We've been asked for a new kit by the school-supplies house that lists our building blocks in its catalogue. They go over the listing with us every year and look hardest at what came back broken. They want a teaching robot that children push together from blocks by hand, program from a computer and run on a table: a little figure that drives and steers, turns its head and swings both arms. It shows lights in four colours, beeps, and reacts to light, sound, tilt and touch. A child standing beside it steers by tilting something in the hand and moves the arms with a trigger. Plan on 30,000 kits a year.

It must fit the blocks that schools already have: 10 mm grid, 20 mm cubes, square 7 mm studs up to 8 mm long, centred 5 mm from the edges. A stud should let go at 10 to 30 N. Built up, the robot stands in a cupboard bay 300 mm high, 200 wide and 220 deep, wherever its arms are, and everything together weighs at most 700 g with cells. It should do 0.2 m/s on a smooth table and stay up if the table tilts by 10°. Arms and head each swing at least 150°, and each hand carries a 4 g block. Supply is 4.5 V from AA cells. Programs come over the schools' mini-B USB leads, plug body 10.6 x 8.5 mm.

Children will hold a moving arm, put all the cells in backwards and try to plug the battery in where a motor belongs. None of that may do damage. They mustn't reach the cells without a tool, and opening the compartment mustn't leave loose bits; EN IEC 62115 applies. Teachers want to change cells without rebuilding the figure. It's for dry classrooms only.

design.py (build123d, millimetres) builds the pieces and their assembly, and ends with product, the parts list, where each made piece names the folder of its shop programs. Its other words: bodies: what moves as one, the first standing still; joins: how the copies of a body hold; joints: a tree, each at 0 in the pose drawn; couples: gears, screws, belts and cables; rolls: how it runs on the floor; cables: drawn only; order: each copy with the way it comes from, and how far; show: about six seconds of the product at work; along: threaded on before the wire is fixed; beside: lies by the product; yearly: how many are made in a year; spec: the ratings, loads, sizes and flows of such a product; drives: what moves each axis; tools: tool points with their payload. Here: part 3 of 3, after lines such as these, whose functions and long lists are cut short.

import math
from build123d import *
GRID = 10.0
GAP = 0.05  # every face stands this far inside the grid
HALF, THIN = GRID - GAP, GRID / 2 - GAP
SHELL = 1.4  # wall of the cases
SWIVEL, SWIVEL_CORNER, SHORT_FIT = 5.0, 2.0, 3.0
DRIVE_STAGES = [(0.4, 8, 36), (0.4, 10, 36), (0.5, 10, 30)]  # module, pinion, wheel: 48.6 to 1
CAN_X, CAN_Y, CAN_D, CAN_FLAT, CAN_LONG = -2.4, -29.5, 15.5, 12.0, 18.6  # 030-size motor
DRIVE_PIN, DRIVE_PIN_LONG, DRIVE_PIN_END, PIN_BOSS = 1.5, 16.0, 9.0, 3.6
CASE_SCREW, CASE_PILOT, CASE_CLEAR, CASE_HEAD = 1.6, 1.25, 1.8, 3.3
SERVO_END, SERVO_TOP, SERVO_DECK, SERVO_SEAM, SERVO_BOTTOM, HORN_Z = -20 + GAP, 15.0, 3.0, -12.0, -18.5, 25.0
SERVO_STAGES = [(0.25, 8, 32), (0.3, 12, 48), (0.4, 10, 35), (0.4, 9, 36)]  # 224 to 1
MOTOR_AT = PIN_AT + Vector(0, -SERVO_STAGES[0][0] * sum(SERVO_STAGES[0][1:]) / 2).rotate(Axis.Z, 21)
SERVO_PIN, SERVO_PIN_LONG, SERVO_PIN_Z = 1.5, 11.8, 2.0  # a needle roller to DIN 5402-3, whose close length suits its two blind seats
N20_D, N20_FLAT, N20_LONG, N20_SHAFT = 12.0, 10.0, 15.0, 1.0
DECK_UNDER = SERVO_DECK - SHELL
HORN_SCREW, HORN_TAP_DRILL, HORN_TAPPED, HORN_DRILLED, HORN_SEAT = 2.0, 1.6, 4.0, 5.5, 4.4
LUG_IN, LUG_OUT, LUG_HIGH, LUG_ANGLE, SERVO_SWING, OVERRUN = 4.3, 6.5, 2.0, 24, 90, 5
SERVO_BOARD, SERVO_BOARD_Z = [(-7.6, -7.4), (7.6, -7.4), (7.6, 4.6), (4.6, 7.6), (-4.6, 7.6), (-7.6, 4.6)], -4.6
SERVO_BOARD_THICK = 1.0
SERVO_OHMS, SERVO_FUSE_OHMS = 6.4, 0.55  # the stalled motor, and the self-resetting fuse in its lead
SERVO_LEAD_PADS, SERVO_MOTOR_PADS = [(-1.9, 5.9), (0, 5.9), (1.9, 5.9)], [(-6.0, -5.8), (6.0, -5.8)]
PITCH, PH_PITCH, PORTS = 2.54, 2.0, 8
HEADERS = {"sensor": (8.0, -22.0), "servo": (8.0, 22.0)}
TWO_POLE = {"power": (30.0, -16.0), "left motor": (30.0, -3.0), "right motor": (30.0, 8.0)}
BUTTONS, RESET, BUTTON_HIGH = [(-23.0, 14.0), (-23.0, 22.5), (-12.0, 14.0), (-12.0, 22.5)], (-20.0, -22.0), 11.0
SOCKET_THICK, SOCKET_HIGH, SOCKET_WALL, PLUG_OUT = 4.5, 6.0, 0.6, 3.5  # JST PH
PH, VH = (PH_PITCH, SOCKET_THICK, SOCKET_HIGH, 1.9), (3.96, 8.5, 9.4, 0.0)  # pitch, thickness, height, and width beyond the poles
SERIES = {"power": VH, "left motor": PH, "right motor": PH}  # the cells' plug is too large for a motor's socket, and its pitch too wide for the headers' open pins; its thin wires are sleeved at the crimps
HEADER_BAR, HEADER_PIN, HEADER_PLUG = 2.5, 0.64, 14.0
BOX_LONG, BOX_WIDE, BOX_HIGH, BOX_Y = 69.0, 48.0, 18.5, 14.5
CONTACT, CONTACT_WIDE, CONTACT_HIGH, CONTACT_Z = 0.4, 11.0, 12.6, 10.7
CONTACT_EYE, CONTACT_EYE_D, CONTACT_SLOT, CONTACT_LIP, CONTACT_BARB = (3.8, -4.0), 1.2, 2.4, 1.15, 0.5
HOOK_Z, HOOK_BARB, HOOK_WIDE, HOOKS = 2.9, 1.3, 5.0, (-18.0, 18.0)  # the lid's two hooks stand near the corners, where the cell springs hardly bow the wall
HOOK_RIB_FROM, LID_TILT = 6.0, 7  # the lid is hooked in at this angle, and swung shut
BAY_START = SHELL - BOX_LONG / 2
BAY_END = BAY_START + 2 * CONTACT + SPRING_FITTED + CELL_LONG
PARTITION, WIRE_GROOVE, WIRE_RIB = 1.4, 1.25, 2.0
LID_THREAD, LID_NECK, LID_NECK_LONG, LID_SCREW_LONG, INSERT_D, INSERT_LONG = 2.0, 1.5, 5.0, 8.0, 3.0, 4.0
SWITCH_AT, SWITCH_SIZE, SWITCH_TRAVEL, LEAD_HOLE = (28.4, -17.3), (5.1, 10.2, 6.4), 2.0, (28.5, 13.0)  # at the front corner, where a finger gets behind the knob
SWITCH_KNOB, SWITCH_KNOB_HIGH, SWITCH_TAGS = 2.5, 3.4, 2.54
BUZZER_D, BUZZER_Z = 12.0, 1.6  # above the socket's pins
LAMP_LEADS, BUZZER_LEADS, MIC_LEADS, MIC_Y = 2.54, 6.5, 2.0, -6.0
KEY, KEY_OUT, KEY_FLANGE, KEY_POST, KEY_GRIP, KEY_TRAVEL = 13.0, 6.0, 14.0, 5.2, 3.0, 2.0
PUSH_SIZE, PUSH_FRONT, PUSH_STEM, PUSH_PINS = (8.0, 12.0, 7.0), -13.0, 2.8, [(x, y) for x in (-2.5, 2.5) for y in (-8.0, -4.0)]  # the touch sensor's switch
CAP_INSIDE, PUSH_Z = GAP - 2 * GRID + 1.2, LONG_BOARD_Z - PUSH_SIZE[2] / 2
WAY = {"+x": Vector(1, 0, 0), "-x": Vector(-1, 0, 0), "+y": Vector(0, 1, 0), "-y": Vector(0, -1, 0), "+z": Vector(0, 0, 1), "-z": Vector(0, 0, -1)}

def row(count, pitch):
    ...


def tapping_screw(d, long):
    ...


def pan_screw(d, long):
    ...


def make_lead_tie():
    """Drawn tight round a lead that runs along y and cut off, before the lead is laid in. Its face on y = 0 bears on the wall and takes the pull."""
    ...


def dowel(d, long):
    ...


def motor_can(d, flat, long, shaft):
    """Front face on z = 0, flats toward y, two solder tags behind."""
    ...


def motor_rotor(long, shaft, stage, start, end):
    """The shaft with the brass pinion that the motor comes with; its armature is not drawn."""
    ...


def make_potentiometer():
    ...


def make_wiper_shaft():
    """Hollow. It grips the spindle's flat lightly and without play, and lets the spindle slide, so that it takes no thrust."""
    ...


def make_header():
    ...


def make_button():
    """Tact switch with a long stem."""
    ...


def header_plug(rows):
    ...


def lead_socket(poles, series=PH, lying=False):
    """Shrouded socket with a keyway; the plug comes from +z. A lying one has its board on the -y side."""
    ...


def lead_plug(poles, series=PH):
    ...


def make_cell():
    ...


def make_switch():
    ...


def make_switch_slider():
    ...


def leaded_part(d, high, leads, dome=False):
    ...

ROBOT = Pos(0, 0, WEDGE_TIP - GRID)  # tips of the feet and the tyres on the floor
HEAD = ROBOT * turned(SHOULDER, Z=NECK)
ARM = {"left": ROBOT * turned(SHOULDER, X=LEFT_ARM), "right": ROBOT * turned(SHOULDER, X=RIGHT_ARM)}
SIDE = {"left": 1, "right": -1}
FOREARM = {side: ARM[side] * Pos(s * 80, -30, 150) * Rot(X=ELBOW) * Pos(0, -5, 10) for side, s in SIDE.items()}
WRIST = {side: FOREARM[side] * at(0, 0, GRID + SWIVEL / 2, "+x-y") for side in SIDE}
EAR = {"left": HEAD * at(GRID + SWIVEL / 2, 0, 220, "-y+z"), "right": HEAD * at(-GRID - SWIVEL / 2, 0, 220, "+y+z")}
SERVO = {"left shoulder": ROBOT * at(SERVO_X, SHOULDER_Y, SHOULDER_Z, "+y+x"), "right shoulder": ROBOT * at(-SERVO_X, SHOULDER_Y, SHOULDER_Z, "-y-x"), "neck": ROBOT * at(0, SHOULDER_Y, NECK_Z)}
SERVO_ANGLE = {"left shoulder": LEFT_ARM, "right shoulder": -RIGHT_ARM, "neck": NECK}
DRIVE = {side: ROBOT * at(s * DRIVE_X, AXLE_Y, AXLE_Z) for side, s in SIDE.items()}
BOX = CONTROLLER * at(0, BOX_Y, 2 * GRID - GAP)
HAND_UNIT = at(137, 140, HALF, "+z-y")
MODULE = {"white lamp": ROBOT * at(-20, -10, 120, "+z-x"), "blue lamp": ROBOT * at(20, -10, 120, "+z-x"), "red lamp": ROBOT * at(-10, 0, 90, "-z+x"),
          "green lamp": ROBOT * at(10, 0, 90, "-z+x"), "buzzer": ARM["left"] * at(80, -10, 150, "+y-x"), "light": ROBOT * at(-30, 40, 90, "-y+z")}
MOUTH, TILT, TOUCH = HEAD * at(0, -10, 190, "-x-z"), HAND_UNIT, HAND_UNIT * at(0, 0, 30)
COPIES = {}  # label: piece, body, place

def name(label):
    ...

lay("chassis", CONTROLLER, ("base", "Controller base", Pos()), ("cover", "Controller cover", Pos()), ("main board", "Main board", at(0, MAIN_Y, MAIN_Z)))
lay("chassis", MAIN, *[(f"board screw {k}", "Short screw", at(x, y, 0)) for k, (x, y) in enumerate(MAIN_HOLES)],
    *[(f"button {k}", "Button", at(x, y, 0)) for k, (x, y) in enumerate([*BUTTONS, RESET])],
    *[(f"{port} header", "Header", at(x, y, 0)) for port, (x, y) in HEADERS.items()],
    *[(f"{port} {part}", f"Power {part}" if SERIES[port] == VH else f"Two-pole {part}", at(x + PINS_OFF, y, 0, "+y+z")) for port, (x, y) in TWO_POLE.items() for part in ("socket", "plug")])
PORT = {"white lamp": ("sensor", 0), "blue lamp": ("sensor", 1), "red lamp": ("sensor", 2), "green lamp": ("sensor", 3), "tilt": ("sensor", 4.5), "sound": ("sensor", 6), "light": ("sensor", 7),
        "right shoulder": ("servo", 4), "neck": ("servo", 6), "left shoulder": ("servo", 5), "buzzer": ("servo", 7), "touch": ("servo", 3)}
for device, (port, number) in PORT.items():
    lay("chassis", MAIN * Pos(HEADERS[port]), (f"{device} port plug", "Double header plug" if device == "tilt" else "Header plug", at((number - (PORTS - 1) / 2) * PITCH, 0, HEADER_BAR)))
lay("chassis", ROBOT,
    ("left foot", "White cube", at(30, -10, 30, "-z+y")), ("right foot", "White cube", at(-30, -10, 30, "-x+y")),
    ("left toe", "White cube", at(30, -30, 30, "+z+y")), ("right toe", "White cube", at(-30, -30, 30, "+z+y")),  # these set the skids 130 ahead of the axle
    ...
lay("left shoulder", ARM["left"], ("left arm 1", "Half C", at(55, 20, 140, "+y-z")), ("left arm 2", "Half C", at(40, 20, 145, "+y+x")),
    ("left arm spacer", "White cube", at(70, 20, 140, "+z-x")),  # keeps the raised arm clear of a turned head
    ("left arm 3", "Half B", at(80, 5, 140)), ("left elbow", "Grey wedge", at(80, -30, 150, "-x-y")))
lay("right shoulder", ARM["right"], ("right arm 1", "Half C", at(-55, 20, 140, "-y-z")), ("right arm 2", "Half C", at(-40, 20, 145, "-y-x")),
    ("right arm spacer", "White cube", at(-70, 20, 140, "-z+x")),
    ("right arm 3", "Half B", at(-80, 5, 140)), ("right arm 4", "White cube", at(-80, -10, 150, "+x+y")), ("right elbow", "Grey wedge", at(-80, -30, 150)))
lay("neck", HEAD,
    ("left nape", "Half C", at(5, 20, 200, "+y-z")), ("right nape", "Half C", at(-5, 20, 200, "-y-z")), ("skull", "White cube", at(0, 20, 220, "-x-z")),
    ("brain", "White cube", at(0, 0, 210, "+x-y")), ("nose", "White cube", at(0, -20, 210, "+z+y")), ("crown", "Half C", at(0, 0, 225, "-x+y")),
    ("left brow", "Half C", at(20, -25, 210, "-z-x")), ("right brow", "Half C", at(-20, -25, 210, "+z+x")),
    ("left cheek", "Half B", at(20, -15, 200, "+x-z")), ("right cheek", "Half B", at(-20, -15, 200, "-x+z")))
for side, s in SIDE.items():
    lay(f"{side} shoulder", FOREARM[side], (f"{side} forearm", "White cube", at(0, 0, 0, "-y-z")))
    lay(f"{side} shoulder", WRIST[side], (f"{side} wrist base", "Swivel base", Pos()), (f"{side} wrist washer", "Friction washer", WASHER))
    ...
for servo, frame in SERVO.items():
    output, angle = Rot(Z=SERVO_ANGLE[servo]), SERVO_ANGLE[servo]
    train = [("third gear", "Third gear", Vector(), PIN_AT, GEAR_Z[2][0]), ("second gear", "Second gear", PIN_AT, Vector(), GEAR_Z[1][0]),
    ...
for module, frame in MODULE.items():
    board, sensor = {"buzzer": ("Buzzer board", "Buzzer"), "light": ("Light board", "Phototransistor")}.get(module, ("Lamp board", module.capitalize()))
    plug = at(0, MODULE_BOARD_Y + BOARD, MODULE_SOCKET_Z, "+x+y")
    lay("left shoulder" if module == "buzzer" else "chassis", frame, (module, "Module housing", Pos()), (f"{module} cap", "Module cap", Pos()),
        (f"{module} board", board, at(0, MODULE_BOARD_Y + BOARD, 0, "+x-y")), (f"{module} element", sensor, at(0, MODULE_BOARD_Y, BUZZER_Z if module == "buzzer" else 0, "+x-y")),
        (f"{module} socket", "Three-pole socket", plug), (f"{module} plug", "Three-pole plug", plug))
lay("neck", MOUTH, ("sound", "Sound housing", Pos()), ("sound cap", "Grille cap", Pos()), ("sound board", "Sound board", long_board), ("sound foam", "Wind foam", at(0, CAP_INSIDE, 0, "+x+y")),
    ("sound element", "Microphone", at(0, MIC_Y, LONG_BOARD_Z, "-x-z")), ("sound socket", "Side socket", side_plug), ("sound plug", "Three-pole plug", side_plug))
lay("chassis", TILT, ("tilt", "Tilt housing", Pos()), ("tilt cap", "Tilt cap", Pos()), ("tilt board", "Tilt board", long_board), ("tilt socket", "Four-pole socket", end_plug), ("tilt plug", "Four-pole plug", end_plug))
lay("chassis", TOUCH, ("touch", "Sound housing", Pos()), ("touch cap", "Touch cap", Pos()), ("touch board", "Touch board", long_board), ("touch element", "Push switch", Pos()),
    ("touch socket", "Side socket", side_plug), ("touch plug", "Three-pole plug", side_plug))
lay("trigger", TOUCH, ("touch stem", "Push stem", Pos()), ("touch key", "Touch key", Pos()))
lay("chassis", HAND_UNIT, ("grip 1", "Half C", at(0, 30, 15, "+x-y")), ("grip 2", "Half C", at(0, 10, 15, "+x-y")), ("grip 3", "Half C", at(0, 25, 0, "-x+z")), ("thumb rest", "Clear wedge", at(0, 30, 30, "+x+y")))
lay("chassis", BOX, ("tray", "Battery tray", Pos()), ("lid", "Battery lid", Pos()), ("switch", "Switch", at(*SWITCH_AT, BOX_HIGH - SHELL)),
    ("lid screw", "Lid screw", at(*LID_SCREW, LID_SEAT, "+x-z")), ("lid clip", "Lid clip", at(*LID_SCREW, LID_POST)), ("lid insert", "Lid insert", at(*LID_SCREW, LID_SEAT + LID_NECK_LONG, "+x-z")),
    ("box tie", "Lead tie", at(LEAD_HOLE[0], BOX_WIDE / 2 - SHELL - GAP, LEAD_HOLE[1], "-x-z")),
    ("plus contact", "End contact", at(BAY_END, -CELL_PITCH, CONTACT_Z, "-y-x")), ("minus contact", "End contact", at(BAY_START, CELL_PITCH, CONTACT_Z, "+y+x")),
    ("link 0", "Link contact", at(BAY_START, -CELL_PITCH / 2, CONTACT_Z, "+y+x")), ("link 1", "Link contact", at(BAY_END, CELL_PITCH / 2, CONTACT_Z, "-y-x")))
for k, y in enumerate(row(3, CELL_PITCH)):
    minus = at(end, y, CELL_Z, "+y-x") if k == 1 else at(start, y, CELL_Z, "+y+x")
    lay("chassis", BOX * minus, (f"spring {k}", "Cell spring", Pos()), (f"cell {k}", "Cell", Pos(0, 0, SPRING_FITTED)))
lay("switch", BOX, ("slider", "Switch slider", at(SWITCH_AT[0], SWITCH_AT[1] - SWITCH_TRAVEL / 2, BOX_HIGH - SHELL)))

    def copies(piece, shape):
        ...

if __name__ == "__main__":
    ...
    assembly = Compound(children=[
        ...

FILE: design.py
        *copies("Short screw", tapping_screw(2, 6)),  # Short screw
        *copies("Drive screw", tapping_screw(CASE_SCREW, 8)),  # Drive screw
        *copies("Servo screw", tapping_screw(CASE_SCREW, 25)),  # Servo screw
        *copies("Horn screw", pan_screw(HORN_SCREW, 4)),  # Horn screw
        *copies("Lead tie", make_lead_tie()),  # Lead tie
        *copies("Drive pin", dowel(DRIVE_PIN, DRIVE_PIN_LONG)),  # Drive pin
        *copies("Servo pin", dowel(SERVO_PIN, SERVO_PIN_LONG)),  # Servo pin
        *copies("Drive motor", motor_can(CAN_D, CAN_FLAT, CAN_LONG, 1.5)),  # Drive motor
        *copies("Drive rotor", motor_rotor(CAN_LONG, 1.5, DRIVE_STAGES[0], 1.6, 4.1)),  # Drive rotor
        *copies("Servo motor", motor_can(N20_D, N20_FLAT, N20_LONG, N20_SHAFT)),  # Servo motor
        *copies("Servo rotor", motor_rotor(N20_LONG, N20_SHAFT, SERVO_STAGES[0], 1.5, 3.1)),  # Servo rotor
        *copies("Potentiometer", make_potentiometer()),  # Potentiometer
        *copies("Wiper shaft", make_wiper_shaft()),  # Wiper shaft
        *copies("Cell", make_cell()),  # Cell
        *copies("Switch", make_switch()),  # Switch
        *copies("Switch slider", make_switch_slider()),  # Switch slider

        *copies("Button", make_button()),  # Button
        *copies("Header", make_header()),  # Header
        *copies("Header plug", header_plug(1)),  # Header plug
        *copies("Double header plug", header_plug(2)),  # Double header plug
        *copies("Power socket", lead_socket(2, VH)),  # Power socket
        *copies("Power plug", lead_plug(2, VH)),  # Power plug
        *copies("Two-pole socket", lead_socket(2)),  # Two-pole socket
        *copies("Two-pole plug", lead_plug(2)),  # Two-pole plug
        *copies("Three-pole socket", lead_socket(3)),  # Three-pole socket
        *copies("Side socket", lead_socket(3, lying=True)),  # Side socket
        *copies("Three-pole plug", lead_plug(3)),  # Three-pole plug
        *copies("Four-pole socket", lead_socket(4, lying=True)),  # Four-pole socket
        *copies("Four-pole plug", lead_plug(4)),  # Four-pole plug
        *copies("White lamp", leaded_part(5, 8.6, LAMP_LEADS, dome=True)),  # White lamp
        *copies("Blue lamp", leaded_part(5, 8.6, LAMP_LEADS, dome=True)),  # Blue lamp
        *copies("Red lamp", leaded_part(5, 8.6, LAMP_LEADS, dome=True)),  # Red lamp
        *copies("Green lamp", leaded_part(5, 8.6, LAMP_LEADS, dome=True)),  # Green lamp
        *copies("Phototransistor", leaded_part(5, 8.6, LAMP_LEADS, dome=True)),  # Phototransistor
        *copies("Buzzer", leaded_part(BUZZER_D, 8.5, BUZZER_LEADS)),  # Buzzer
        *copies("Microphone", leaded_part(6, 2.7, MIC_LEADS)),  # Microphone
    ])


# ---- The product
def made(folder, material, finish):
    return {"folder": folder, "material": material, "finish": finish}


def unit(what, material, finish, grams):
    return {"bought": what, "material": material, "finish": finish, "grams": grams}


ACETAL, GEAR_STEEL = "acetal (POM)", "alloy steel 42CrMo4"
BLACK, GREY, WHITE, NAVY = "#1c1c1e plastic", "#a4a4a6 plastic", "#f6f0ee plastic", "#23466e plastic"
DRIVE_MOTOR = "DC motor 030 with 8-tooth pinion and suppressor, 4.5 V, 9600 rpm, 1.7 mN m and 0.5 A at stall"
SERVO_MOTOR = "DC motor N20 with 8-tooth pinion, 4.5 V, 12000 rpm, 2.3 mN m and 0.7 A at stall"
POT, SWITCH = "rotary potentiometer 5 kohm, 9.5 mm, hollow shaft, for servos", "sub-miniature slide switch 10.2 x 5.1, 3 A"
PUSH_SWITCH = "momentary push switch 12 x 8, lying, with its return spring, 2 mm stroke, 0.1 A"
PIECES = {
    "Controller base": made("controller_base", "ABS", GREY),
    "Controller cover": made("controller_cover", "ABS", "clear"),
    "Main board": made("main_board", "FR4", NAVY),
    "White cube": made("cube", "ABS", WHITE),
    "Clear cube": made("cube", "ABS", "clear"),
    "Grey wedge": made("wedge", "ABS", "#55565a plastic"),
    "Clear wedge": made("wedge", "ABS", "clear"),
    "Half A": made("half_a", "ABS", "#c8c8cc plastic"),
    "Half B": made("half_b", "ABS", "#1f2f9c plastic"),
    "Half C": made("half_c", "ABS", "#9adcdc plastic"),
    "Half D": made("half_d", "ABS", "#3d94d6 plastic"),
    "Swivel base": made("swivel_base", ACETAL, BLACK),
    "Swivel rotor": made("swivel_rotor", ACETAL, BLACK),
    "Friction washer": made("friction_washer", "foam", "#38363a foam"),
    "Eye": made("eye", "ABS", WHITE),
    "Pupil": made("pupil", "ABS", BLACK),
    "Hub": made("hub", "ABS", GREY),
    "Wheel": made("wheel", "ABS", BLACK),
    "Drive case": made("drive_case", "ABS", "#8c8886 plastic"),
    "Drive cover": made("drive_cover", "ABS", "#8c8886 plastic"),
    "Crown gear": made("crown_gear", ACETAL, WHITE),
    "Middle gear": made("middle_gear", ACETAL, WHITE),
    "Axle gear": made("axle_gear", ACETAL, GREY),
    "Servo cap": made("servo_cap", "ABS", GREY),
    "Servo case": made("servo_case", "ABS", GREY),
    "Servo cover": made("servo_cover", "ABS", GREY),
    "Driven horn": made("driven_horn", "ABS", GREY),
    "Idle horn": made("idle_horn", ACETAL, GREY),
    "First gear": made("first_gear", ACETAL, WHITE),
    "Second gear": made("second_gear", GEAR_STEEL, "steel"),
    "Third gear": made("third_gear", GEAR_STEEL, "steel"),
    "Output gear": made("output_gear", GEAR_STEEL, "steel"),
    "Servo board": made("servo_board", "FR4", "green plastic"),
    "Battery tray": made("battery_tray", "ABS", BLACK),
    "Battery lid": made("battery_lid", "ABS", BLACK),
    "End contact": made("end_contact", "steel DC01", "nickel"),
    "Link contact": made("link_contact", "steel DC01", "nickel"),
    "Cell spring": made("cell_spring", "spring steel", "nickel"),
    "Module housing": made("module_housing", "ABS", "clear"),
    "Module cap": made("module_cap", "ABS", "clear"),
    "Lamp board": made("lamp_board", "FR4", "white plastic"),
    "Light board": made("light_board", "FR4", BLACK),
    "Buzzer board": made("buzzer_board", "FR4", "white plastic"),
    "Sound housing": made("sound_housing", "ABS", "clear"),
    "Grille cap": made("grille_cap", "ABS", "clear"),
    "Wind foam": made("wind_foam", "foam", "#38363a foam"),
    "Sound board": made("sound_board", "FR4", NAVY),
    "Tilt housing": made("tilt_housing", "ABS", "clear"),
    "Tilt cap": made("tilt_cap", "ABS", "clear"),
    "Tilt board": made("tilt_board", "FR4", NAVY),
    "Touch cap": made("touch_cap", "ABS", "clear"),
    "Touch key": made("touch_key", "ABS", "clear"),
    "Touch board": made("touch_board", "FR4", NAVY),
    "Push switch": unit(PUSH_SWITCH, "PA6", "#55565a plastic", 0.9),
    "Push stem": unit(PUSH_SWITCH, ACETAL, WHITE, 0.2),
    "Lid screw": {**unit("captive pan head screw M2x8 with a waisted shank, cross recess", "steel", "zinc steel", 0.25),
                  "threads": [{"male": True, "d": LID_THREAD, "pitch": 0.4, "from": [0, 0, -LID_NECK_LONG], "to": [0, 0, -LID_SCREW_LONG]}]},
    "Lid clip": {"bought": "DIN6799 1.5"},
    "Lid insert": {"bought": "INSERT M2x4"},
    "Tyre": unit("O-ring 33 x 2, stretched to 35", "rubber NBR", "black rubber", 0.45),
    "Short screw": {"bought": "TAPPING 2x6"},
    "Drive screw": {"bought": "TAPPING 1.6x8"},
    "Servo screw": {"bought": "TAPPING 1.6x25"},
    "Horn screw": {"bought": "ISO7045 M2x4"},  # with a locking patch
    "Lead tie": unit("cable tie 1.8 mm", "PA6", WHITE, 0.05),
    "Drive pin": {"bought": "ISO2338 1.5x16"},
    "Servo pin": unit("needle roller DIN 5402-3, 1.5 x 11.8, hardened and ground", "bearing steel 100Cr6", "steel", 0.16),
    "Drive motor": unit(DRIVE_MOTOR, "steel", "steel", 10.6),
    "Drive rotor": unit(DRIVE_MOTOR, "brass", "brass", 0.45),
    "Servo motor": unit(SERVO_MOTOR, "steel", "steel", 5),
    "Servo rotor": unit(SERVO_MOTOR, "brass", "brass", 0.13),
    "Potentiometer": unit(POT, "PBT", "#b8743c plastic", 0.8),
    "Wiper shaft": unit(POT, ACETAL, WHITE, 0.05),
    "Cell": {"bought": "CELL AA", "grams": 23},
    "Switch": unit(SWITCH, "steel", "steel", 1.0),
    "Switch slider": unit(SWITCH, "PA6", BLACK, 0.06),
    "Button": unit("tact switch 6 x 6 x 11, 50 mA", "PA6", WHITE, 0.3),
    "Header": unit("pin header 3 x 8, 2.54 pitch, 3 A", "PBT", BLACK, 1.6),
    "Header plug": unit("crimp plug 1 x 3, 2.54 pitch, 3 A", "PBT", BLACK, 0.4),
    "Double header plug": unit("crimp plug 2 x 3, 2.54 pitch, 3 A", "PBT", BLACK, 0.7),
    "Power socket": unit("shrouded socket JST VH, 2 poles, 3.96 pitch, 10 A", "PA6", WHITE, 0.7),
    "Power plug": unit("plug JST VHR-2N, 3.96 pitch, 10 A", "PA6", WHITE, 0.7),
    "Two-pole socket": unit("socket JST B2B-PH, 2 A", "PA6", WHITE, 0.2),
    "Two-pole plug": unit("plug JST PHR-2, 2 A", "PA6", WHITE, 0.2),
    "Three-pole socket": unit("socket JST B3B-PH, 2 A", "PA6", WHITE, 0.3),
    "Side socket": unit("socket JST S3B-PH, 2 A", "PA6", WHITE, 0.3),
    "Three-pole plug": unit("plug JST PHR-3, 2 A", "PA6", WHITE, 0.3),
    "Four-pole socket": unit("socket JST S4B-PH, 2 A", "PA6", WHITE, 0.3),
    "Four-pole plug": unit("plug JST PHR-4, 2 A", "PA6", WHITE, 0.3),
    "White lamp": unit("LED 5 mm white, 20 mA", "epoxy", "#ffffff plastic", 0.3),
    "Blue lamp": unit("LED 5 mm blue, 20 mA", "epoxy", "#6f7dff plastic", 0.3),
    "Red lamp": unit("LED 5 mm red, 20 mA", "epoxy", "#ff4a4a plastic", 0.3),
    "Green lamp": unit("LED 5 mm green, 20 mA", "epoxy", "#3fe08f plastic", 0.3),
    "Phototransistor": unit("phototransistor 5 mm, visible light", "epoxy", "clear", 0.3),
    "Buzzer": unit("magnetic buzzer 12 mm, 3 V 30 mA", "PBT", WHITE, 2),
    "Microphone": unit("electret microphone 6 mm", "aluminium", "aluminium", 0.3),
}


def point(frame, *where):
    return [round(v, 3) for v in (frame * Pos(*where)).position]


def heading(frame, way):
    return [round(b - a, 4) for a, b in zip(frame.position, (frame * Pos(WAY[way])).position)]


def place(label):
    return COPIES[label][2]


JOINS, JOINTS, COUPLES, DRIVES, ORDER = [], [], [], [], []


def join(how, label, *others):
    JOINS.extend([name(label), name(other), how] for other in others)


def hinge(body, on, frame, way, **more):
    JOINTS.append({"name": body, "type": "hinge", "on": on, "moves": body, "at": point(frame, 0, 0, 0), "axis": heading(frame, way), **more})


def put(labels, way=None, travel=30, frame=ROBOT):
    labels = [labels] if isinstance(labels, str) else labels
    step = {"put": [k if k[0] == "@" else name(k) for k in labels]}
    return {**step, "from": heading(frame, way), "travel": travel} if way else step


def group(title, *steps):
    ORDER.append({"group": title, "steps": list(steps)})
    return "@" + title


def numbered(label, count):
    return [f"{label} {k}" for k in range(count)]


# Each block, and the blocks that its studs are pushed into.
STUDS = {
    "left foot": ["base"], "right foot": ["base"], "left hip": ["right hip", "left foot"], "right hip": ["right foot"], "keel": ["base", "left hip"],
    "retainer 1": ["retainer 2", "right hip"], "retainer 2": ["retainer 3"], "retainer 3": ["waist 1"], "waist 1": ["waist 3"], "waist 2": ["waist 1"], "waist 3": ["waist 4"],
    "green lamp": ["waist 3", "rib 6"], "red lamp": ["waist 4", "rib 7"], "left belly": ["rib 2"], "right belly": ["rib 3"],
    "rib 1": ["rib 5"], "rib 2": ["bib"], "rib 3": ["rib 7"], "rib 4": ["rib 3"], "rib 5": ["rib 6"], "rib 6": ["rib 7"], "rib 7": ["rib 8"], "rib 8": ["rib 4"],
    "bib": ["rib 3"], "chest 1": ["bib"], "chest 2": ["chest 1"], "left lens": ["left yoke 1"], "right lens": ["chest 1"],
    "blue lamp": ["rib 5", "left yoke 2"], "white lamp": ["rib 7", "right yoke 2"], "yoke 1": ["left yoke 1", "right yoke 1"], "yoke 2": ["yoke 1", "neck idler"],
    "front collar": ["yoke 2"], "neck case": ["front collar", "left collar", "right collar"], "light": ["right stand"],
    "left shoulder case": ["left stand", "rib 5"], "right shoulder case": ["right stand"], "buzzer": ["left arm 3", "left elbow"], "right arm 4": ["right arm 3"], "right elbow": ["right arm 4"],
    "sound": ["right nape", "brain"], "skull": ["left nape"], "brain": ["nose"], "crown": ["skull"],
    "grip 1": ["grip 2"], "grip 3": ["grip 1"], "thumb rest": ["grip 1"], "touch": ["grip 2", "thumb rest"], "tilt": ["grip 3"]}
for label, others in STUDS.items():
    join("press", label, *others)

# Gearmotors, wheels, arms and ears
for side, s in SIDE.items():
    frame, out = DRIVE[side], "+x" if s > 0 else "-x"
    for label, *others in (("skid", "toe"), ("toe", "foot"), ("pillar 2", "pillar 1"), ("pillar 3", "pillar 2"), ("beam", "pillar 3"), ("stand", "beam"), ("yoke 2", "yoke 1"),
                           ("arm 1", "shoulder horn", "arm 2", "arm spacer"), ("arm spacer", "arm 3"), ("forearm", "elbow", "wrist base"), ("hand", "wrist rotor"), ("ear 1", "ear rotor", "ear 2"),
                           ("brow", "cheek", "eye"), ("hub", "axle gear", "wheel"), ("tyre", "wheel"), ("drive", "can")):
        join("press", f"{side} {label}", *[f"{side} {other}" for other in others])
    for label, *others in (("pillar 1", "base"), ("drive", "base"), ("shoulder idler", "neck idler"), ("nape", "neck horn"), ("brow", "nose"), ("ear base", "brain", "crown")):
        join("press", f"{side} {label}", *others)
    join("glue", f"{side} pupil", f"{side} eye")
    join("press", f"{side} drive", *numbered(f"{side} drive pin", 2))
    hinge(f"{side} wheel", "chassis", frame, "+x")
    ratio, before = 1, (f"{side} wheel", f"{side} axle gear")
    for gear, (_, pinion, wheel), sense in zip(("middle gear", "crown gear", "rotor"), DRIVE_STAGES[::-1], (-1, -1, 1)):
        label = f"{side} {gear}"
        hinge(label, "chassis", place(label), "+z")
        COUPLES.append({"follows": label, "drive": before[0], "ratio": sense * wheel / pinion, "between": [name(label), name(before[1])]})
        ratio, before = ratio * wheel / pinion, (label, label)
    DRIVES.append({"joint": f"{side} wheel", "by": [name(f"{side} can"), name(f"{side} rotor")], "rated": 0.02, "peak": round(0.0017 * ratio * 0.7, 3), "speed": round(9600 * 6 / ratio)})
    hinge(f"{side} wrist", f"{side} shoulder", WRIST[side], "+y", holds_by=[name(f"{side} wrist washer"), name(f"{side} wrist rotor")])
    hinge(f"{side} ear", "neck", HEAD * Pos(s * (GRID + SWIVEL / 2), 0, 220), "+x", range=[-4, 90], holds_by=[name(f"{side} ear washer"), name(f"{side} ear rotor")])
    for swivel in ("wrist", "ear"):
        join("snap", f"{side} {swivel} base", f"{side} {swivel} rotor")
    pair = group(f"{side} last stage", put(f"{side} axle gear"), put(f"{side} middle gear", "-y", 10))  # these two go in meshed
    group(f"{side} gearmotor", put(f"{side} drive"), put(numbered(f"{side} drive pin", 2), "-x", 20), put(pair, "-x", 30),
          put(f"{side} crown gear", "-x", 20), put([f"{side} can", f"{side} rotor", f"{side} drive tie"], "-x", 20),  # with the lead, soldered on at the bench
          put(f"{side} drive cover", "-x", 15), put(numbered(f"{side} drive screw", 2), "-x", 12),
          put(f"{side} hub", out, 12), put(group(f"{side} wheel", put(f"{side} wheel"), put(f"{side} tyre", out, 10)), out, 12))
    group(f"{side} wrist", put(f"{side} wrist base"), put(f"{side} wrist washer", "+y", 8, WRIST[side]), put(f"{side} wrist rotor", "+y", 8, WRIST[side]))
    group(f"{side} ear", put(f"{side} ear base"), put(f"{side} ear washer", "+y", 8, EAR[side]), put(f"{side} ear rotor", "+y", 8, EAR[side]), put(f"{side} ear 1", "+y", 12, EAR[side]), put(f"{side} ear 2", "+z", 20))
    group(f"{side} eye", put(f"{side} brow"), put(f"{side} cheek", "+y", 12, HEAD), put(f"{side} eye", "-y", 12, HEAD), put(f"{side} pupil", "-y", 8, HEAD))

# Servos
for servo, frame in SERVO.items():
    def of(*parts):
        return [f"{servo} {part}" for part in parts]

    join("press", *of("case", "can", "pot", "pin"))  # the cover's posts and the cap keep these three in their seats
    join("press", *of("output", "horn", "wiper"))
    join("solder", *of("board", "pot"))
    join("snap", *of("idler", "cover"))  # it turns freely in the cover; the blocks round it hold it still, so it has no joint
    hinge(servo, "chassis", frame, "+z", range=[-SERVO_SWING - SERVO_ANGLE[servo], SERVO_SWING - SERVO_ANGLE[servo]])
    ratio, before = 1, (servo, f"{servo} output")
    for label, (_, pinion, wheel) in zip(of("third gear", "second gear", "first gear", "rotor"), SERVO_STAGES[::-1]):
        hinge(label, "chassis", place(label), "+z")
        COUPLES.append({"follows": label, "drive": before[0], "ratio": -wheel / pinion, "between": [name(label), name(before[1])]})
        ratio, before = ratio * wheel / pinion, (label, label)
    DRIVES.append({"joint": servo, "by": [name(k) for k in of("can", "rotor")], "rated": 0.1, "peak": round(0.0023 * SERVO_OHMS / (SERVO_OHMS + SERVO_FUSE_OHMS) * ratio * 0.65, 2), "speed": round(12000 * 6 / ratio)})
    # Potentiometer, board, motor and lead are soldered together at the bench, and go into the case as one harness.
    # Pin, spindle and teeth get a PAO grease with PTFE, which leaves ABS and acetal unharmed, before the cap goes on
    amplifier = group(f"{servo} amplifier", put(of("board")), put(of("pot", "wiper"), "+z", 6, frame))
    group(f"{servo} servo", put(of("case")), put(of("pin"), "+z", 10, frame), put([amplifier, *of("can", "rotor", "tie")], "-z", 22, frame), *[put(of(*parts), way, travel, frame) for parts, way, travel in (
        (("first gear",), "+z", 14), (("second gear",), "+z", 14), (("third gear",), "+z", 12), (("output",), "+z", 18), (("cap",), "+z", 20), (("cover",), "-z", 12), (numbered("screw", 4), "-z", 30), (("idler",), "-z", 10),
        (("horn",), "+z", 10), (("horn screw",), "+z", 16))])

# Modules
for module, frame in MODULE.items():
    join("solder", f"{module} board", f"{module} element", f"{module} socket")
    join("snap", f"{module} cap", module)
    join("press", f"{module} plug", f"{module} socket")
    board = group(f"{module} board", put(f"{module} board"), put(f"{module} socket", "+y", 6, frame), put(f"{module} element", "-y", 6, frame))
    group(module, put(module), put(board, "+y", 20, frame), put(f"{module} cap", "+y", 12, frame), put(f"{module} plug", "+y", 10, frame))
for module, frame, parts, way in (("sound", MOUTH, ["sound socket", "sound element"], "+x"), ("tilt", TILT, ["tilt socket"], "-y"), ("touch", TOUCH, ["touch socket", "touch element"], "+x")):
    join("solder", f"{module} board", *parts)
    join("snap", f"{module} cap", module)
    join("press", f"{module} plug", f"{module} socket")
    fitted = [put([*parts, "touch stem"], "-z", 6, frame), put("touch key", "-y", 8, frame)] if module == "touch" else [put(parts, "-z", 6, frame)]
    board = group(f"{module} board", put(f"{module} board"), *fitted)
    cap = group("grille", put("sound cap"), put("sound foam", "+y", 12, frame)) if module == "sound" else f"{module} cap"
    group(module, put(module), put(board, "-y", 36, frame), put(cap, "-y", 20, frame), put(f"{module} plug", way, 12, frame))
join("press", "touch key", "touch stem")
JOINTS.append({"name": "trigger", "type": "slide", "on": "chassis", "moves": "trigger", "at": point(TOUCH, 0, PUSH_FRONT, PUSH_Z), "axis": heading(TOUCH, "+y"), "range": [0, KEY_TRAVEL], "holds_by": [name("touch element"), name("touch stem")]})

# Battery box. The switch is on at the front, and a push toward the back stops the robot.
JOINTS.append({"name": "switch", "type": "slide", "on": "chassis", "moves": "switch", "at": point(place("slider"), 0, 0, 0), "axis": [0, 1, 0], "range": [0, SWITCH_TRAVEL], "holds_by": [name("switch"), name("slider")]})
join("press", "tray", "switch", "plus contact", "minus contact", "link 0", "link 1", "lid insert")
join("snap", "lid clip", "lid screw")
join("rests", "lid", "base")  # its runners lie between the rails, and the beams above keep them there
SPRUNG = ("link 0", "link 1", "minus contact")
for k, plate in enumerate(SPRUNG):
    join("solder", f"spring {k}", plate)
contacts = [group(f"contact {k}", put(plate), put(f"spring {k}", "+z", 6, place(f"spring {k}"))) for k, plate in enumerate(SPRUNG)]
group("lid", put("lid"), put("lid screw", "-z", 10), put("lid clip", "-x", 6))
unhook = Vector(HOOK_BARB, 0, 0).rotate(Axis.Y, LID_TILT)
hooked = {"turn": {"at": point(BOX, -BOX_LONG / 2, 0, SHELL), "axis": heading(BOX, "+y"), "angle": LID_TILT}, "path": [[round(v, 2) for v in unhook], [0, 0, -12]]}
group("battery box", put("tray"), put("lid insert", "-z", 12), put(["switch", "slider"], "-z", 22), put("plus contact", "-z", 20), *[put(k, "-z", 20) for k in contacts], put("box tie", "-z", 20),
      put(numbered("cell", 3), "-z", 20), {**put("@lid"), **hooked})

# Controller
SOCKETS = [f"{port} header" for port in HEADERS] + [f"{port} socket" for port in TWO_POLE] + numbered("button", len(BUTTONS) + 1)
join("solder", "main board", *SOCKETS)
join("snap", "cover", "base")
for port in TWO_POLE:
    join("press", f"{port} plug", f"{port} socket")
for device, (port, _) in PORT.items():
    join("press", f"{device} port plug", f"{port} header")
group("main board", put("main board"), put(SOCKETS, "+z", 6))

# The robot
group("feet", put("left hip"), put("right hip", "-x", 12), put("left foot", "+x", 12), put("right foot", "-x", 12), put(["left toe", "right toe"], "-y", 12), put(["left skid", "right skid"], "-z", 12))
for side, s in SIDE.items():
    frame, inside = ARM[side], "-x" if s > 0 else "+x"
    group(f"{side} pillar", put(f"{side} pillar 1"), put(f"{side} pillar 2", "+z", 12), put(f"{side} pillar 3", "+z", 12), put(f"{side} beam", inside, 12), put(f"{side} stand", "+z", 12))
    group(f"{side} arm", put(f"{side} arm 1"), put(f"{side} arm 2", inside, 12), put(f"{side} arm spacer", "+x" if s > 0 else "-x", 12), put(f"{side} arm 3", "-y", 12, frame), put("@buzzer" if s > 0 else "right arm 4", "-y", 14, frame),
          put(f"{side} elbow", "-y", 12, frame), put(f"{side} forearm", "+z", 20, FOREARM[side]), put(f"@{side} wrist", "+y", 12, WRIST[side]), put(f"{side} hand", "+y", 12, WRIST[side]))
group("breast", put("rib 3"), put("rib 4", "-x", 12), put(group("bib", put("bib"), put("rib 2", "+y", 12)), "-y", 25), put("left belly", "-z", 12), put("right belly", "-z", 12))
group("waist", put("waist 3"), put("waist 4", "-x", 12))
# The two front blocks of the waist belong to the battery retainer. For a change of cells it is pulled off forward, from two studs that both point back, and the unplugged box slides out.
group("retainer", put("waist 1"), put("waist 2", "-x", 12), put("retainer 3", "-z", 12), put("retainer 2", "-z", 12), put("retainer 1", "-y", 22))
group("chest", put("chest 1"), put("right lens", "-x", 12), put("chest 2", "+z", 12))
group("yoke", put("yoke 1"), put("left yoke 1", "+x", 12), put("right yoke 1", "-x", 12), put("left yoke 2", "+y", 12), put("right yoke 2", "+y", 12), put("yoke 2", "+y", 24), put("left lens", "-z", 12), put("front collar", "+z", 12))
group("torso", put("rib 6"), put("rib 5", "+x", 12), put("rib 7", "-x", 12), put("rib 8", "-x", 12), put("@breast", "-y", 20), put("rib 1", "-y", 24), put("@red lamp", "-z", 30), put("@green lamp", "-z", 30),
      put("@waist", "-z", 12), put("@white lamp", "+z", 12), put("@blue lamp", "+z", 12), put("@chest", "+z", 24), put("@yoke", "+z", 45))
group("head", put("@neck servo"), put("left collar", "+x", 12), put("right collar", "-x", 12), put("left nape", "+z", 12), put("right nape", "+z", 30), put("@sound", "-y", 12, HEAD), put("brain", "+z", 20),
      put("nose", "-y", 22, HEAD), put(group("skull", put("skull"), put("crown", "-y", 12, HEAD)), "+z", 15), put("@left eye", "+x", 15, HEAD), put("@right eye", "-x", 24, HEAD), put("@left ear", "+x", 25, HEAD), put("@right ear", "-x", 25, HEAD))
group("hand unit", put("grip 1"), put("thumb rest", "+z", 12, HAND_UNIT), put("grip 3", "-z", 12, HAND_UNIT),
      put(group("trigger", put("grip 2"), put("@touch", "+z", 12, HAND_UNIT)), "-y", 12, HAND_UNIT), put("@tilt", "-y", 30, HAND_UNIT))
ORDER += [put("base"), put("@main board", "+z", 15), put(numbered("board screw", 4), "+z", 15), put("cover", "+z", 20),
          put("@left gearmotor", "-z", 45), put("@right gearmotor", "-z", 45), put("@feet", "-y", 12), put("keel", "-z", 32), put("@left pillar", "+x", 25), put("@right pillar", "-x", 25),
          put("@light", "+y", 15), put("@left shoulder servo", "+z", 15), put("@right shoulder servo", "+z", 15),
          put("@left arm", "+z", 30, ARM["left"]), put("@right arm", "+z", 30, ARM["right"]), put("@head", "+z", 15), put("@torso", "-y", 90),
          put("@battery box", "-y", 70), put("@retainer", "-y", 25),
          put([f"{port} plug" for port in TWO_POLE], "+z", 15), *[put(f"{device} port plug", "+z", 18) for device in PORT], put("@hand unit", "+z", 20)]

# ---- Leads
CABLES = []
SIGNAL, POWER, MOTOR_WIRE = 1.1, 1.3, 0.6
RED_WIRE, BLACK_WIRE, GREY_WIRE = "#c0202c plastic", BLACK, "#77777a plastic"


def spot(frame, where, way=None, body="chassis"):
    """A point of a lead's way; without a direction the lead runs smoothly through it."""
    position = (frame * Pos(*where)).position
    return body, position, way and ((frame * Pos(*where) * Pos(*way)).position - position).normalized()


def loose(*points):
    return [spot(ROBOT, where) for where in points]


def lead(finishes, d, way, across=Vector(), pitch=0, ends=(Vector(),)):
    """Wires side by side. They start at the pitch of their terminals, and twist over the last stretches so that each comes to its own pole."""
    frames, before = [], way[0][2]
    for k, (body, here, along) in enumerate(way):
        along = along or ((here - way[k - 1][1]).normalized() + (way[k + 1][1] - here).normalized()).normalized()
        across, before = across - (before + along) * across.dot(along) / (1 + before.dot(along)), along
        frames.append((body, here, along, across))
    poles = ends[-1] - ends[0]
    twist = math.atan2(across.cross(poles).dot(along), across.dot(poles))
    for finish, number, end in zip(finishes, row(len(finishes), 1), ends):
        through = []
        for k, (body, here, along, across) in enumerate(frames):
            angle = twist * min(1, max(0, (k + 5 - len(way)) / 3))
            offset = end if k == len(way) - 1 else (across * math.cos(angle) + along.cross(across) * math.sin(angle)) * number * (d if k else pitch)
            through.append([body, [round(v, 2) for v in here + offset], [round(v, 3) for v in along]])
        CABLES.append({"d": d, "finish": finish, "through": through})


def to_port(device, way, pitch, pins="+x", finishes=(GREY_WIRE, BLACK_WIRE, BLACK_WIRE), poles=((0, 1), (0, 0), (0, -1))):
    """From the pins of a device's board, in their order, to its port: signal on the inner row, plus in the middle, ground outside."""
    plug, inner = place(f"{device} port plug"), -math.copysign(PITCH, HEADERS[PORT[device][0]][1])
    down = [spot(plug, (0, 0, HEADER_PLUG + rise), (0, 0, -1)) for rise in (9, 0)]
    lead(finishes, SIGNAL, way + down, Vector(heading(place(f"{device} board"), pins)), pitch, [Vector(u * PITCH, v * inner) for u, v in poles])


def from_plug(device, *way, **more):
    to_port(device, [spot(place(f"{device} plug"), (0, 0, SOCKET_HIGH + PLUG_OUT), (0, 0, 1), COPIES[device][1]), *way], PH_PITCH, **more)


def two_pole(port, pole):
    pitch, _, high, _ = SERIES[port]
    return [spot(place(f"{port} plug"), (pole * pitch / 2, 0, high + PLUG_OUT), (0, 0, -1))]


# The kit's leads are 150 long, the sound sensor's 300 and the hand unit's two 500; what is over hangs in loops behind the back.
# Chest lamps: out along the gap before the shoulder servos, over their tops and down the back
from_plug("blue lamp", *loose((28.6, 7.5, 120.6), (35.5, 7.2, 123), (39.5, 7.6, 129.5), (38, 15, 133.5), (33, 26, 133.5), (27, 36, 129), (24, 48, 124), (17, 60, 116), (7, 60, 101), (0, 54, 86)))
from_plug("white lamp", *loose((-20.6, 7.5, 121.5), (-29, 7.3, 123), (-35, 7.3, 128), (-34.5, 15, 133), (-31, 26, 133.5), (-26, 37, 129), (-22, 58, 118), (-10, 63, 100), (-2, 55, 87)))
from_plug("red lamp", *loose((-10, 26, 89), (-13, 48, 88), (-15, 72, 91), (-12, 83, 102), (-5, 72, 111), (2, 58, 102), (4.2, 53, 87)))
from_plug("green lamp", *loose((9, 26, 89), (20, 42, 90), (38, 49, 98), (48, 59, 102), (38, 70, 102), (17, 66, 101), (7.5, 56, 89)))
from_plug("light", *loose((-6, 47, 96), (-3, 63, 92), (7, 81, 92), (17, 83, 105), (21, 68, 114), (19, 56, 104), (17, 53, 88)))
from_plug("buzzer", *loose((83, 3, 98), (81, 24, 94), (76, 58, 94), (60, 86, 98), (30, 100, 96), (18, 98, 82)))  # 180 long, to reach D12 with the arm raised
from_plug("sound", *loose((-18, -16, 197), (-29, -24, 193), (-37, -26, 183), (-41, -23, 171), (-42, -13, 161), (-40, 6, 157), (-38, 28, 156), (-40, 58, 146), (-34, 84, 132), (-12, 83, 130), (9, 63, 119), (14.4, 55, 88)), pins="+y")
from_plug("touch", *loose((129, 110, 42), (142, 104, 62), (158, 114, 76), (156, 134, 88), (145, 146, 104), (120, 143, 165), (84, 133, 196), (61, 118, 180), (54, 105, 158), (48, 98, 140), (30, 104, 112), (9, 102, 92)), pins="+y")
from_plug("tilt", *loose((172, 141, 9), (186, 152, 4), (186, 170, 3), (168, 182, 8), (149, 172, 36), (140, 152, 95), (116, 140, 160), (84, 130, 190), (64, 115, 176), (58, 102, 156), (54, 90, 140), (54, 72, 113), (42, 60, 92), (18, 57, 86), (11, 54, 78)),
          finishes=(BLACK_WIRE, GREY_WIRE, GREY_WIRE, BLACK_WIRE), poles=((-0.5, 0), (0.5, 1), (-0.5, 1), (0.5, -1)))  # plus, clock on A5, data on A4, ground

SERVO_LOOPS = {"left shoulder": ((17, 26, 136), (15, 48, 137), (25, 70, 134), (33, 90, 121), (32, 100, 105), (16, 98, 84)),
               "right shoulder": ((-17, 26, 136), (-14, 46, 134), (-4, 72, 120), (6, 92, 96)),
               "neck": ((-1, 52, 146), (6, 72, 138), (10, 86, 124), (15, 95, 97))}
for servo, frame in SERVO.items():
    pad_y, pad_z, notch_z = SERVO_LEAD_PADS[1][1], SERVO_BOARD_Z - SERVO_BOARD_THICK, SERVO_SEAM - 0.9
    inside = [spot(frame, (0, pad_y, pad_z - 0.3), (0, -1, -0.1)), spot(frame, (0, pad_y, notch_z), (0, 1, 0)), spot(frame, (0, HALF, notch_z), (0, 1, 0))]
    to_port(servo, inside + loose(*SERVO_LOOPS[servo]), SERVO_LEAD_PADS[2][0])
    for finish, (x, y) in zip((RED_WIRE, BLACK_WIRE), SERVO_MOTOR_PADS):
        tag = MOTOR_AT + (math.copysign(N20_D / 3, x), 0.75, DECK_UNDER - N20_LONG - 1)
        lead([finish], MOTOR_WIRE, [spot(frame, tag, (0, 1, 0)), spot(frame, (0.8 * x, y - 2.8, tag.Z), (0.05 * x, 1, 0)), spot(frame, (x, y, tag.Z + 3), (0, 0, 1)), spot(frame, (x, y, pad_z), (0, 0, 1))])

MOTOR_LOOPS = {
    ("left", 1): ((33, 17, 22), (43.5, 6, 27), (43.5, 2, 45), (42, 6, 61), (38.2, 17, 66), (38.2, 32, 63), (39.5, 42, 60), (48, 47, 49), (57, 52, 41), (66, 59, 39), (74, 68, 52), (66, 72, 64), (50, 72, 67), (36, 73, 64)),
    ("left", -1): ((32, 16, 22), (42, 4.5, 27), (42, 0.5, 45), (40.5, 5, 62), (36.4, 17, 67), (36.4, 32, 64), (38, 43, 62), (48, 49, 51), (62, 58, 43), (76, 69, 60), (67, 72, 71), (53, 72, 73), (35, 71, 67)),
    ("right", 1): ((-38, 16, 23), (-55, 9, 34), (-67, 11, 46), (-72, 13, 59), (-72, 17, 72), (-66, 24, 85), (-48, 38, 94), (-42, 60, 88), (-8, 76, 76), (23, 83, 67)),
    ("right", -1): ((-39, 18, 22), (-57, 9, 32), (-69, 10, 45), (-74, 12, 59), (-74, 16, 72), (-68, 23, 86), (-49, 38, 96), (-43, 62, 89), (-8, 74, 77), (23, 81, 68))}
for (side, pole), points in MOTOR_LOOPS.items():
    inside = [spot(DRIVE[side], (CAN_X, CAN_Y - CAN_LONG - 1.6, pole * CAN_D / 3), (0, -1, -pole * 1.2)), *[spot(place(f"{side} drive tie"), (pole * POWER / 2, y, 0), (0, 1, 0)) for y in (-1.8, 1.6)]]
    lead([RED_WIRE if pole > 0 else BLACK_WIRE], POWER, inside + loose(*points) + two_pole(f"{side} motor", pole))

TAG_Z, WAY_Y, WAY_Z = BOX_HIGH - SHELL - SWITCH_SIZE[2] - 2, BOX_WIDE / 2 - SHELL - WIRE_GROOVE / 2, BOX_HIGH - SHELL - POWER / 2 - GAP
lead([RED_WIRE], POWER, [spot(place("plus contact"), (*CONTACT_EYE, 0), (0, 0, -1)), spot(BOX, (SWITCH_AT[0], SWITCH_AT[1] - SWITCH_TAGS, TAG_Z), (1, -0.2, 0.7))])
for pole, finish, inside in (
        (1, RED_WIRE, [spot(BOX, (*SWITCH_AT, TAG_Z), (-1, 1, -0.2)), spot(BOX, (24.5, -3, 8.4), (0, 1, 0)), spot(BOX, (24.5, 3, 8.6), (0, 1, 0.1))]),
        (-1, BLACK_WIRE, [spot(place("minus contact"), (*CONTACT_EYE, CONTACT), (1, 0.7, 0.5)), spot(BOX, (BAY_START + 2.2, WAY_Y - 0.1, 12), (0.2, 0, 1)), spot(BOX, (BAY_START + 7, WAY_Y, WAY_Z), (1, 0, 0)),
                          spot(BOX, (BAY_END + PARTITION, WAY_Y, WAY_Z), (1, 0, 0)), spot(BOX, (28.2, 17.5, WAY_Z), (0, -1, 0)), spot(BOX, (29.2, 10.5, WAY_Z), (0, -1, 0)), spot(BOX, (30, 6, 12), (0, 0, -1)),
                          spot(BOX, (30, 10.5, 8), (0, 1, 0)), spot(BOX, (29.2, 18, 12.6), (0, 1, 0.3))])):
    x = LEAD_HOLE[0] - pole * 0.7
    outside = [*[spot(BOX, (x, BOX_WIDE / 2 - y, LEAD_HOLE[1]), (0, 1, 0)) for y in (4, 0)], *loose((x + 0.8, 52 + pole * 0.7, 68 + pole * 0.7))]
    lead([finish], POWER, inside + outside + two_pole("power", pole))

BODIES = {}
for label, (_, body, _) in COPIES.items():
    BODIES.setdefault(body, []).append(name(label))

product = {
    "name": "Block-built sensor controlled robot",
    "yearly": 30000,
    "pieces": PIECES,
    "bodies": BODIES,
    "joins": JOINS,
    "joints": JOINTS,
    "couples": COUPLES,
    "drives": DRIVES,
    "tools": [{"on": name(f"{side} hand"), "at": point(place(f"{side} hand"), 0, THIN, 0), "payload_kg": 0.004} for side in SIDE],  # a block on a stud; the hands can't grip
    "rolls": {"along": [0, -1, 0], "wheels": [[f"{side} wheel", name(f"{side} tyre")] for side in SIDE]},
    "beside": [name(k) for k in ("grip 1", "grip 2", "grip 3", "thumb rest", "tilt", "touch")],
    # Rails: three AA cells give 4.5 V, and by their own resistance 2.3 A with all five motors stalled, through the slide switch (3 A; it is the stop, and cuts all drives) and the red and black power lead.
    #   At the main board's inlet stand a self-resetting fuse (2 A hold) and a MOSFET against reversed cells, so both guard every board. The cells' plug fits no other socket, nor the headers' open pins.
    #   4.5 V feeds the servo header and the H-bridge. A step-up converter and a regulator behind it (0.1 A drawn) hold 3.3 V for the microcontroller and the sensor header, even if starting motors pull the cells down to 2 V.
    # Wheel motors, 0.5 A each at stall: channels A and B of the TB6612 (1.2 A), sockets M1 and M2, a red and black lead each. No encoders, no brakes.
    # Servos, 0.65 A each at stall: pulses from D9 (right), D10 (left), D11 (neck) by three-wire leads; each servo's own board drives its motor and reads its potentiometer.
    #   A self-resetting fuse in the motor's lead (0.25 A hold, 0.5 A trip) cuts off a servo that is held, long before its case softens.
    # Lamps A0 to A3, sound sensor A6, light sensor A7 and buzzer D12 by three-wire leads; the tilt sensor on A4 and A5 (I2C) by a four-wire lead.
    # The touch sensor, which moves the arms, pulls D8 low by a three-wire lead
    "cables": CABLES,
    "order": ORDER,
    "show": [{"light": True, "move": {"roll": 80, "left shoulder": -70, "right shoulder": -55}, "seconds": 1.5},
             {"move": {"trigger": KEY_TRAVEL, "neck": -60, "left shoulder": -100, "right shoulder": 55}, "seconds": 1.5},
             {"move": {"roll": 0, "neck": 35, "left shoulder": 10, "right shoulder": -65}, "seconds": 1.8},
             {"move": {"trigger": 0, "neck": 0, "left shoulder": 0, "right shoulder": 0}, "seconds": 1.2}],
    "spec": {"grams": 607, "volts": 4.5},
}
